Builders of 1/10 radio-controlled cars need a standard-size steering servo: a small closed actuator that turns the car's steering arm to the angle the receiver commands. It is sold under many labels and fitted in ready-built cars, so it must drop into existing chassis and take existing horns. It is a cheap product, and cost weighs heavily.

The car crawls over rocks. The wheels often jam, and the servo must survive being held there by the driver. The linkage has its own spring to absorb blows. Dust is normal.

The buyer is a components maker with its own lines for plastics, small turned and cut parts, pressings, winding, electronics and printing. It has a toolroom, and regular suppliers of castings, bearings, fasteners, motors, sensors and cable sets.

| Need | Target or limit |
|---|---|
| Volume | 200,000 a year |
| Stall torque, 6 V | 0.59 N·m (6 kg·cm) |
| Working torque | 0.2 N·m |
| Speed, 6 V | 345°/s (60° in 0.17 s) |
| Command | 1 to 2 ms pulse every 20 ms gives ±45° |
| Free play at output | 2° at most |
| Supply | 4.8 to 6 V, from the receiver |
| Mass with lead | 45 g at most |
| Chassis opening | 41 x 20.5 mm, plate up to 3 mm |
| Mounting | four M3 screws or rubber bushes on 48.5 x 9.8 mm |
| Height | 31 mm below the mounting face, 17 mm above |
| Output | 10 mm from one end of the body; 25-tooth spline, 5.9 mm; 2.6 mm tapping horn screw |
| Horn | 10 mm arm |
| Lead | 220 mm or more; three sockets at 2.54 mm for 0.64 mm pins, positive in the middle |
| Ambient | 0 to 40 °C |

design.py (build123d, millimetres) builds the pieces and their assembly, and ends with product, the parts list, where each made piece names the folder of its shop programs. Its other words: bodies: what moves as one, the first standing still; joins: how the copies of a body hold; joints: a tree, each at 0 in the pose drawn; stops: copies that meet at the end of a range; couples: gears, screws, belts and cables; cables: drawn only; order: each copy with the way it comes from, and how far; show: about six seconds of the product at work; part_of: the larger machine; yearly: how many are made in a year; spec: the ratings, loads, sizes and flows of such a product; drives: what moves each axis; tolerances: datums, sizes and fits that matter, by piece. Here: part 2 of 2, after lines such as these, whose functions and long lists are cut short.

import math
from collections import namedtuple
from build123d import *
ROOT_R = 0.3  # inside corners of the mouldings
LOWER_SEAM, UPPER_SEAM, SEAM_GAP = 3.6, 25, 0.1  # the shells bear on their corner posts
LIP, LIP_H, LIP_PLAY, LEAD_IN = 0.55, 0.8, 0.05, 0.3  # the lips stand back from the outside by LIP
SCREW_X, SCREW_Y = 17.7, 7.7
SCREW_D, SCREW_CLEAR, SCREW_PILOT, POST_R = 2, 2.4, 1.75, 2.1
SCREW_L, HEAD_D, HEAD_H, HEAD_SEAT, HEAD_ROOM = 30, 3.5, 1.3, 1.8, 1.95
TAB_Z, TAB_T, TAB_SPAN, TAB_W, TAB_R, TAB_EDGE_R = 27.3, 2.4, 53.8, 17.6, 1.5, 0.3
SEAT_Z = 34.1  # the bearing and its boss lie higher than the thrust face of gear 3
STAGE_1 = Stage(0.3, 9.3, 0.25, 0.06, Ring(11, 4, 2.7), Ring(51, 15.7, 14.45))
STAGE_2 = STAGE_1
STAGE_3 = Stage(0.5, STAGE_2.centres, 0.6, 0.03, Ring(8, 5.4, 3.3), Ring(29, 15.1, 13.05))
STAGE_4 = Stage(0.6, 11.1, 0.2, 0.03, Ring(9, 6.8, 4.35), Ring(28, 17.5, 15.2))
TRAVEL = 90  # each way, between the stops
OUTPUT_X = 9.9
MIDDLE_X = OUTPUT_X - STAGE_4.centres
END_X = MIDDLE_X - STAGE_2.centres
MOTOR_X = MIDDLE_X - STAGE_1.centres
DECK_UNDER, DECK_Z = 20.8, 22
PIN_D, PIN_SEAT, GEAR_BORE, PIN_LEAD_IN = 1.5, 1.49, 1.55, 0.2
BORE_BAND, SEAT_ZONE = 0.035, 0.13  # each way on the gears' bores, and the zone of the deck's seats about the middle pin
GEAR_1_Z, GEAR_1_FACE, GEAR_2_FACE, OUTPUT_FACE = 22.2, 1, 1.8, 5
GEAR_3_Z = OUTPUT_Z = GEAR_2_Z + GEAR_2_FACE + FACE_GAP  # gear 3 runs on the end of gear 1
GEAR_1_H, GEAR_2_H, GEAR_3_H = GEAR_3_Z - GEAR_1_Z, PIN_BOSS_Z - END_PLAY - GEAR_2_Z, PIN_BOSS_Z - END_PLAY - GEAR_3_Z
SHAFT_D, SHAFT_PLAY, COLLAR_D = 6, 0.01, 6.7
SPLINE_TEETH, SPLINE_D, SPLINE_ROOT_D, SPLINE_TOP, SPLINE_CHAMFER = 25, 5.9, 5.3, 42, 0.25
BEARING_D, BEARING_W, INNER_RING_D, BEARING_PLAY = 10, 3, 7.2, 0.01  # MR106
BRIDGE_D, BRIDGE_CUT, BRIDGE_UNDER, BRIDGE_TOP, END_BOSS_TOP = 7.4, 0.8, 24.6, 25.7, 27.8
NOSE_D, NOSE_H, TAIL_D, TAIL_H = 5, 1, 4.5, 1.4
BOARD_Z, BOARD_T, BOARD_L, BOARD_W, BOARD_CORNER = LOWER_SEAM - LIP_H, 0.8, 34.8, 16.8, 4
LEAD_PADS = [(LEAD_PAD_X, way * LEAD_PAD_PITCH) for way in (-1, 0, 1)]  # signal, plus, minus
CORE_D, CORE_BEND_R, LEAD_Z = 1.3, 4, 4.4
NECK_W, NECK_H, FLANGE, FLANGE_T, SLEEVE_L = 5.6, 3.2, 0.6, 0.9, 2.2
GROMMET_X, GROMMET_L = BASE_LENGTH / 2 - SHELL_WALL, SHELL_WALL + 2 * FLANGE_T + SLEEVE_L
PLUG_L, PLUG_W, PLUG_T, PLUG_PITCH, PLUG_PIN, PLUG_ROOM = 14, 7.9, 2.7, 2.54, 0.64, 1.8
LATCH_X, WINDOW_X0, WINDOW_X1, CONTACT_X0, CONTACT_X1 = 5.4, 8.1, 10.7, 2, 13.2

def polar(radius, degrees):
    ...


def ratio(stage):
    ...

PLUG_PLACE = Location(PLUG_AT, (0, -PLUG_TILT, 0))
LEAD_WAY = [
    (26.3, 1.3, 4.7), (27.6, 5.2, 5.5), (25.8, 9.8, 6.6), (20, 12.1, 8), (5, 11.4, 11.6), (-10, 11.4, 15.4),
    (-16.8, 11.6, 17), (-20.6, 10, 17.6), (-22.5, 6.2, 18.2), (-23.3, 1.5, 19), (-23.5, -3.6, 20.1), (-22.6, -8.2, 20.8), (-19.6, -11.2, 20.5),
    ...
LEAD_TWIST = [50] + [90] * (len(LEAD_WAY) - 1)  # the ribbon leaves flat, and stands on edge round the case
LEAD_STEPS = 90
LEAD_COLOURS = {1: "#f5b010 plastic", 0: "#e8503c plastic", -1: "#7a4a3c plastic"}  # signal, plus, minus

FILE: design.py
def lead_arch(way):
    """A core rises square from its hole and comes down to the grommet in a slack arch, so that no pull reaches the solder."""
    pad_x, pad_y = LEAD_PADS[1 - way]
    board_top = BOARD_Z + BOARD_T
    dip = math.degrees(math.acos(1 - (board_top + CORE_BEND_R - LEAD_Z) / (2 * CORE_BEND_R)))
    trough_x = pad_x + CORE_BEND_R + 2 * polar(CORE_BEND_R, dip)[1]
    over = [(Vector(pad_x + CORE_BEND_R, 0, board_top), slope + 90, slope) for slope in (90, 60, 30, 0, -dip / 2, -dip)]
    under = [(Vector(trough_x, 0, LEAD_Z + CORE_BEND_R), slope - 90, slope) for slope in (-dip / 2, 0)]
    stations = []
    for k, (centre, angle, slope) in enumerate(over + under):
        (x, z), (run, rise) = polar(CORE_BEND_R, angle), polar(1, slope)
        fan = (1 - math.cos(math.pi * k / (len(over + under) - 1))) / 2
        stations.append((centre + Vector(x, pad_y - fan * (pad_y + way * CORE_D), z), (run, 0, rise)))
    return stations


def lead_core(way):
    """One core of the ribbon, from its pad to its contact; way is its place across the ribbon."""
    inner_end = Vector(GROMMET_X - FLANGE_T, -way * CORE_D, LEAD_Z)
    mouth, crimp = [(PLUG_PLACE * Location((x, 0, way * PLUG_PITCH))).position for x in (0, CONTACT_X0)]
    points = [inner_end + Vector(GROMMET_L, 0, 0)]
    for k, (point, twist) in enumerate(zip(LEAD_WAY, LEAD_TWIST)):
        outward, rise = polar(way * CORE_D, twist)
        points.append(Vector(point) + Vector(*polar(outward, 45 * k - 45), rise))
    points[-1] += Vector(0, 0, way * CORE_D / 3)  # the cores fan out toward the plug
    turns = Spline(*points, mouth, tangents=[(1, 0, 0), crimp - mouth], tangent_scalars=[1, 1])
    stations = [
        *lead_arch(way),
        *[(turns @ (k / LEAD_STEPS), turns % (k / LEAD_STEPS)) for k in range(LEAD_STEPS + 1)],
        (crimp, (crimp - mouth).normalized()),
    ]
    return {"d": CORE_D, "finish": LEAD_COLOURS[way], "through": [["case", list(at), list(heading)] for at, heading in stations]}


def gear_hinge(name, x, z):
    return {"name": name, "type": "hinge", "on": "case", "moves": name, "at": [x, 0, z], "axis": [0, 0, 1]}


CASE_FINISH = "#434345 plastic"
MOTOR = "brushed DC servo motor 16 x 17, 6 V, 15000 rpm, 4.3 mN m and 1.5 A at stall, knurled shaft 1.5"
POTENTIOMETER = "servo potentiometer 10 x 11.2, 5k linear, 220 deg, flatted shaft 3, board pins 12 long"
BEARING = "ball bearing MR106ZZ, 6 x 10 x 3"
PLUG = "servo lead 265 mm, 3 x 26 AWG, with JR plug, 3 A"
GREASE = "plastic-safe synthetic grease with PTFE, NLGI 2"  # 0.3 g in all
STALL_TORQUE, HORN_R = 0.59, 10  # N m, and the arm of the rating
MOTOR_TORQUE = 3.7  # mN m, at the board's current limit
ABOVE, BELOW = [0, 0, 1], [0, 0, -1]

product = {
    "name": "RC steering servo, standard size, 6 kg cm",
    "yearly": 200000,
    "pieces": {
        "Middle shell": {"folder": "middle_shell", "material": "PA6-GF30", "finish": CASE_FINISH},
        "Top cover": {"folder": "top_cover", "material": "PA6-GF30", "finish": CASE_FINISH},
        "Bottom cover": {"folder": "bottom_cover", "material": "PA6-GF30", "finish": CASE_FINISH},
        "Output gear": {"folder": "output_gear", "material": "PA6-GF30", "finish": "black plastic"},
        "Gear 3": {"folder": "gear_3", "material": "PBT-GF30", "finish": "black plastic"},
        "Gear 2": {"folder": "gear_2", "material": "acetal (POM)", "finish": "white plastic"},
        "Gear 1": {"folder": "gear_1", "material": "acetal (POM)", "finish": "white plastic"},
        "Pinion": {"folder": "pinion", "material": "brass C360", "finish": "brass"},
        "Board": {"folder": "board", "material": "FR4", "finish": "green plastic"},
        "Grommet": {"folder": "grommet", "material": "TPE", "finish": "black rubber"},
        "Label": {"folder": "label", "material": "PET", "finish": "#8a7650 plastic"},
        "Middle pin": {"bought": "hardened dowel pin 1.5 m6 x 16, steel, ISO 8734", "material": "hardened steel, 60 HRC", "finish": "ground steel", "grams": 0.22},
        "End pin": {"bought": "hardened dowel pin 1.5 m6 x 10, steel, ISO 8734", "material": "hardened steel, 60 HRC", "finish": "ground steel", "grams": 0.14},
        "Bearing inner": {"bought": BEARING, "material": "steel", "finish": "steel", "grams": 0.25},
        "Bearing outer": {"bought": BEARING, "material": "steel", "finish": "steel", "grams": 0.5},
        "Motor": {"bought": MOTOR, "material": "steel", "finish": "zinc steel", "grams": 10},
        "Motor rotor": {"bought": MOTOR, "material": "steel", "finish": "steel", "grams": 4},
        "Potentiometer": {"bought": POTENTIOMETER, "material": "PBT-GF30", "finish": "black plastic", "grams": 1},
        "Potentiometer shaft": {"bought": POTENTIOMETER, "material": "brass", "finish": "nickel", "grams": 0.8},
        "Case screw": {"bought": "pan-head tapping screw PA2 x 30, cross recess", "material": "steel", "finish": "blackened steel", "grams": 0.75, "threads": [{"male": True, "d": SCREW_D, "pitch": -0.63, "from": [0, 0, 0], "to": [0, 0, -SCREW_L]}]},
        "Plug": {"bought": PLUG, "material": "PBT", "finish": "black plastic", "grams": 0.3},
        "Contact": {"bought": PLUG, "material": "brass", "finish": "gold", "grams": 0.06},
    },
    "bodies": {
        "case": ["Middle shell-1"],
        "output": ["Output gear-1", "Bearing inner-1", "Bearing outer-2", "Potentiometer shaft-1"],
        "gear 3": ["Gear 3-1"],
        "gear 2": ["Gear 2-1"],
        "gear 1": ["Gear 1-1"],
        "rotor": ["Motor rotor-1", "Pinion-1"],
    },
    "joins": [
        ["Pinion-1", "Motor rotor-1", "press"],  # on a knurl; the next three are on crush ribs
        ["Potentiometer shaft-1", "Output gear-1", "press"],
        ["Bearing outer-2", "Output gear-1", "press"],
        ["Bearing outer-1", "Top cover-1", "press"],
        ["Middle pin-1", "Middle shell-1", "press"],
        ["End pin-1", "Middle shell-1", "press"],
        ["Potentiometer-1", "Middle shell-1", "snap"],
        ["Motor-1", "Middle shell-1", "glue"],
        ["Board-1", "Motor-1", "solder"],  # at the motor's two tags
        ["Board-1", "Potentiometer-1", "solder"],  # at its three pins
        ["Label-1", "Top cover-1", "glue"],
    ],
    "joints": [
        {**gear_hinge("output", OUTPUT_X, SEAT_Z), "range": [-TRAVEL, TRAVEL]},  # pulses of 1 to 2 ms use half of it
        gear_hinge("gear 3", MIDDLE_X, GEAR_3_Z),
        gear_hinge("gear 2", END_X, END_BOSS_TOP),
        gear_hinge("gear 1", MIDDLE_X, GEAR_1_Z),
        gear_hinge("rotor", MOTOR_X, DECK_UNDER),
    ],
    "stops": [{"joint": "output", "at": end, "between": ["Output gear-1", "Top cover-1"]} for end in (-TRAVEL, TRAVEL)],
    "couples": [
        {"follows": "gear 3", "drive": "output", "ratio": -ratio(STAGE_4), "between": ["Gear 3-1", "Output gear-1"]},
        {"follows": "gear 2", "drive": "gear 3", "ratio": -ratio(STAGE_3), "between": ["Gear 2-1", "Gear 3-1"]},
        {"follows": "gear 1", "drive": "gear 2", "ratio": -ratio(STAGE_2), "between": ["Gear 1-1", "Gear 2-1"]},
        {"follows": "rotor", "drive": "gear 1", "ratio": -ratio(STAGE_1), "between": ["Pinion-1", "Gear 1-1"]},
    ],
    # 3.7 mN m x 242 is 0.75 N m through the greased train (0.84), and 0.59 at its worst tooth; 15000 rpm gives 370 deg/s, or 0.16 s for 60 deg.
    "drives": [{"joint": "output", "by": ["Motor-1", "Motor rotor-1"], "rated": 0.2, "peak": STALL_TORQUE, "speed": 345, "brake": False}],
    # Rails: 6 V from the receiver, 1.4 A at most, by the red and brown cores to J1; 3.3 V, 5 mA, from U2 on the board.
    # Motor: H-bridge Q1 to Q4 (5 A), by its two tags soldered into the board at M1.
    # Overload: U1 reads the motor's current at the shunt R6 and holds it to 1.32 A. After 2 s at that limit (8 K in the winding)
    # it falls back to 0.5 A, or 1 W, until the output moves or the command changes.
    # Potentiometer: 3.3 V, wiper to the converter of U1, and ground, by its three pins soldered into the board at RV1.
    # Command: the orange core, through R5, to U1. There is no brake or stop button: without pulses the bridge is off.
    # U1's program is loaded at TP1, which faces the bottom cover; the neutral trim is taught to the closed servo through the orange core
    "cables": [lead_core(way) for way in (1, 0, -1)],
    "order": [
        {"put": ["Middle shell-1"]},
        {"put": ["Middle pin-1", "End pin-1"], "from": ABOVE, "travel": 12},  # to the floor of their seats, with an anvil under deck and bridge
        {"put": ["Potentiometer-1", "Potentiometer shaft-1"], "from": BELOW, "travel": 32},
        {"group": "motor", "steps": [{"put": ["Motor-1", "Motor rotor-1"]}, {"put": ["Pinion-1"], "from": ABOVE, "travel": 5}]},
        {"put": ["@motor"], "from": BELOW, "travel": 25},
        # Each gear goes straight down, with grease on its teeth, its bore and its thrust faces
        {"put": ["Gear 1-1"], "from": ABOVE, "travel": 16, "grease": GREASE},
        {"put": ["Gear 2-1"], "from": ABOVE, "travel": 14, "grease": GREASE},
        {"group": "output", "steps": [{"put": ["Output gear-1"]}, {"put": ["Bearing inner-2", "Bearing outer-2"], "from": BELOW, "travel": 5}]},
        {"put": ["@output"], "from": ABOVE, "travel": 14, "grease": GREASE},  # to the journal's shoulder, with an anvil under the potentiometer
        {"put": ["Gear 3-1"], "from": ABOVE, "travel": 18, "grease": GREASE},
        {"group": "cover", "steps": [{"put": ["Top cover-1"]}, {"put": ["Bearing inner-1", "Bearing outer-1"], "from": BELOW, "travel": 14}]},
        {"put": ["@cover"], "from": ABOVE, "travel": 19},
        # The lead is first threaded through the grommet and soldered into the board; motor tags and potentiometer pins are soldered from below
        {"put": ["Board-1", "Grommet-1"], "from": BELOW, "travel": 8},
        {"put": ["Bottom cover-1"], "from": BELOW, "travel": 6},
        {"put": [f"Case screw-{k}" for k in (1, 2, 3, 4)], "from": BELOW, "travel": 34},
        {"put": ["Label-1"], "from": ABOVE, "travel": 8},
        {"put": ["Plug-1", "Contact-1", "Contact-2", "Contact-3"], "from": [0, -1, 0], "travel": 10},  # tucked behind the wound lead
    ],
    "tolerances": {
        **{
            gear: {"features": [{"at": [0, 0, height - 1], "d": GEAR_BORE, "size": [-BORE_BAND, BORE_BAND]}]}
            for gear, height in (("Gear 1", GEAR_1_H), ("Gear 2", GEAR_2_H), ("Gear 3", GEAR_3_H))
        },
        "Middle shell": {  # from the top of the posts and the seat of the middle pin
            "datums": [[SCREW_X - POST_R + ROOT_R, SCREW_Y, UPPER_SEAM + LIP_H], [MIDDLE_X, 0, DECK_UNDER]],
            "features": [
                {"at": [MOTOR_X, 0, DECK_UNDER + NOSE_H / 2], "d": NOSE_D, "position": SEAT_ZONE},
                {"at": [END_X, 0, END_BOSS_TOP - 1], "d": PIN_SEAT, "position": SEAT_ZONE},
                {"at": [OUTPUT_X, 0, OUTPUT_Z + BEARING_W / 2], "d": SHAFT_D, "position": SEAT_ZONE},
            ],
        },
    },
    "show": [
        {"move": {"output": 45}, "seconds": 0.8},
        {"move": {"output": -45}, "seconds": 1.2},
        {"move": {"output": 85}, "seconds": 1.4},
        {"move": {"output": -85}, "seconds": 1.6},
        {"move": {"output": 0}, "seconds": 1},
    ],
    "part_of": "radio-controlled car",
    "spec": {
        "grams": 40, "volts": 6, "size": [TAB_SPAN, None, SPLINE_TOP],
        "work": [{"drive": "rotor", "by": "motor", "out": "output", "travel": 2 * TRAVEL, "newtons": 1000 * STALL_TORQUE, "rated": MOTOR_TORQUE}],
        "loads": [
            {"joint": "output", "newton_metres": STALL_TORQUE},
            {"on": "Output gear-1", "newtons": 1000 * STALL_TORQUE / HORN_R, "way": [0, 1, 0], "at": [OUTPUT_X, 0, SPLINE_TOP]},
        ],
    },
}
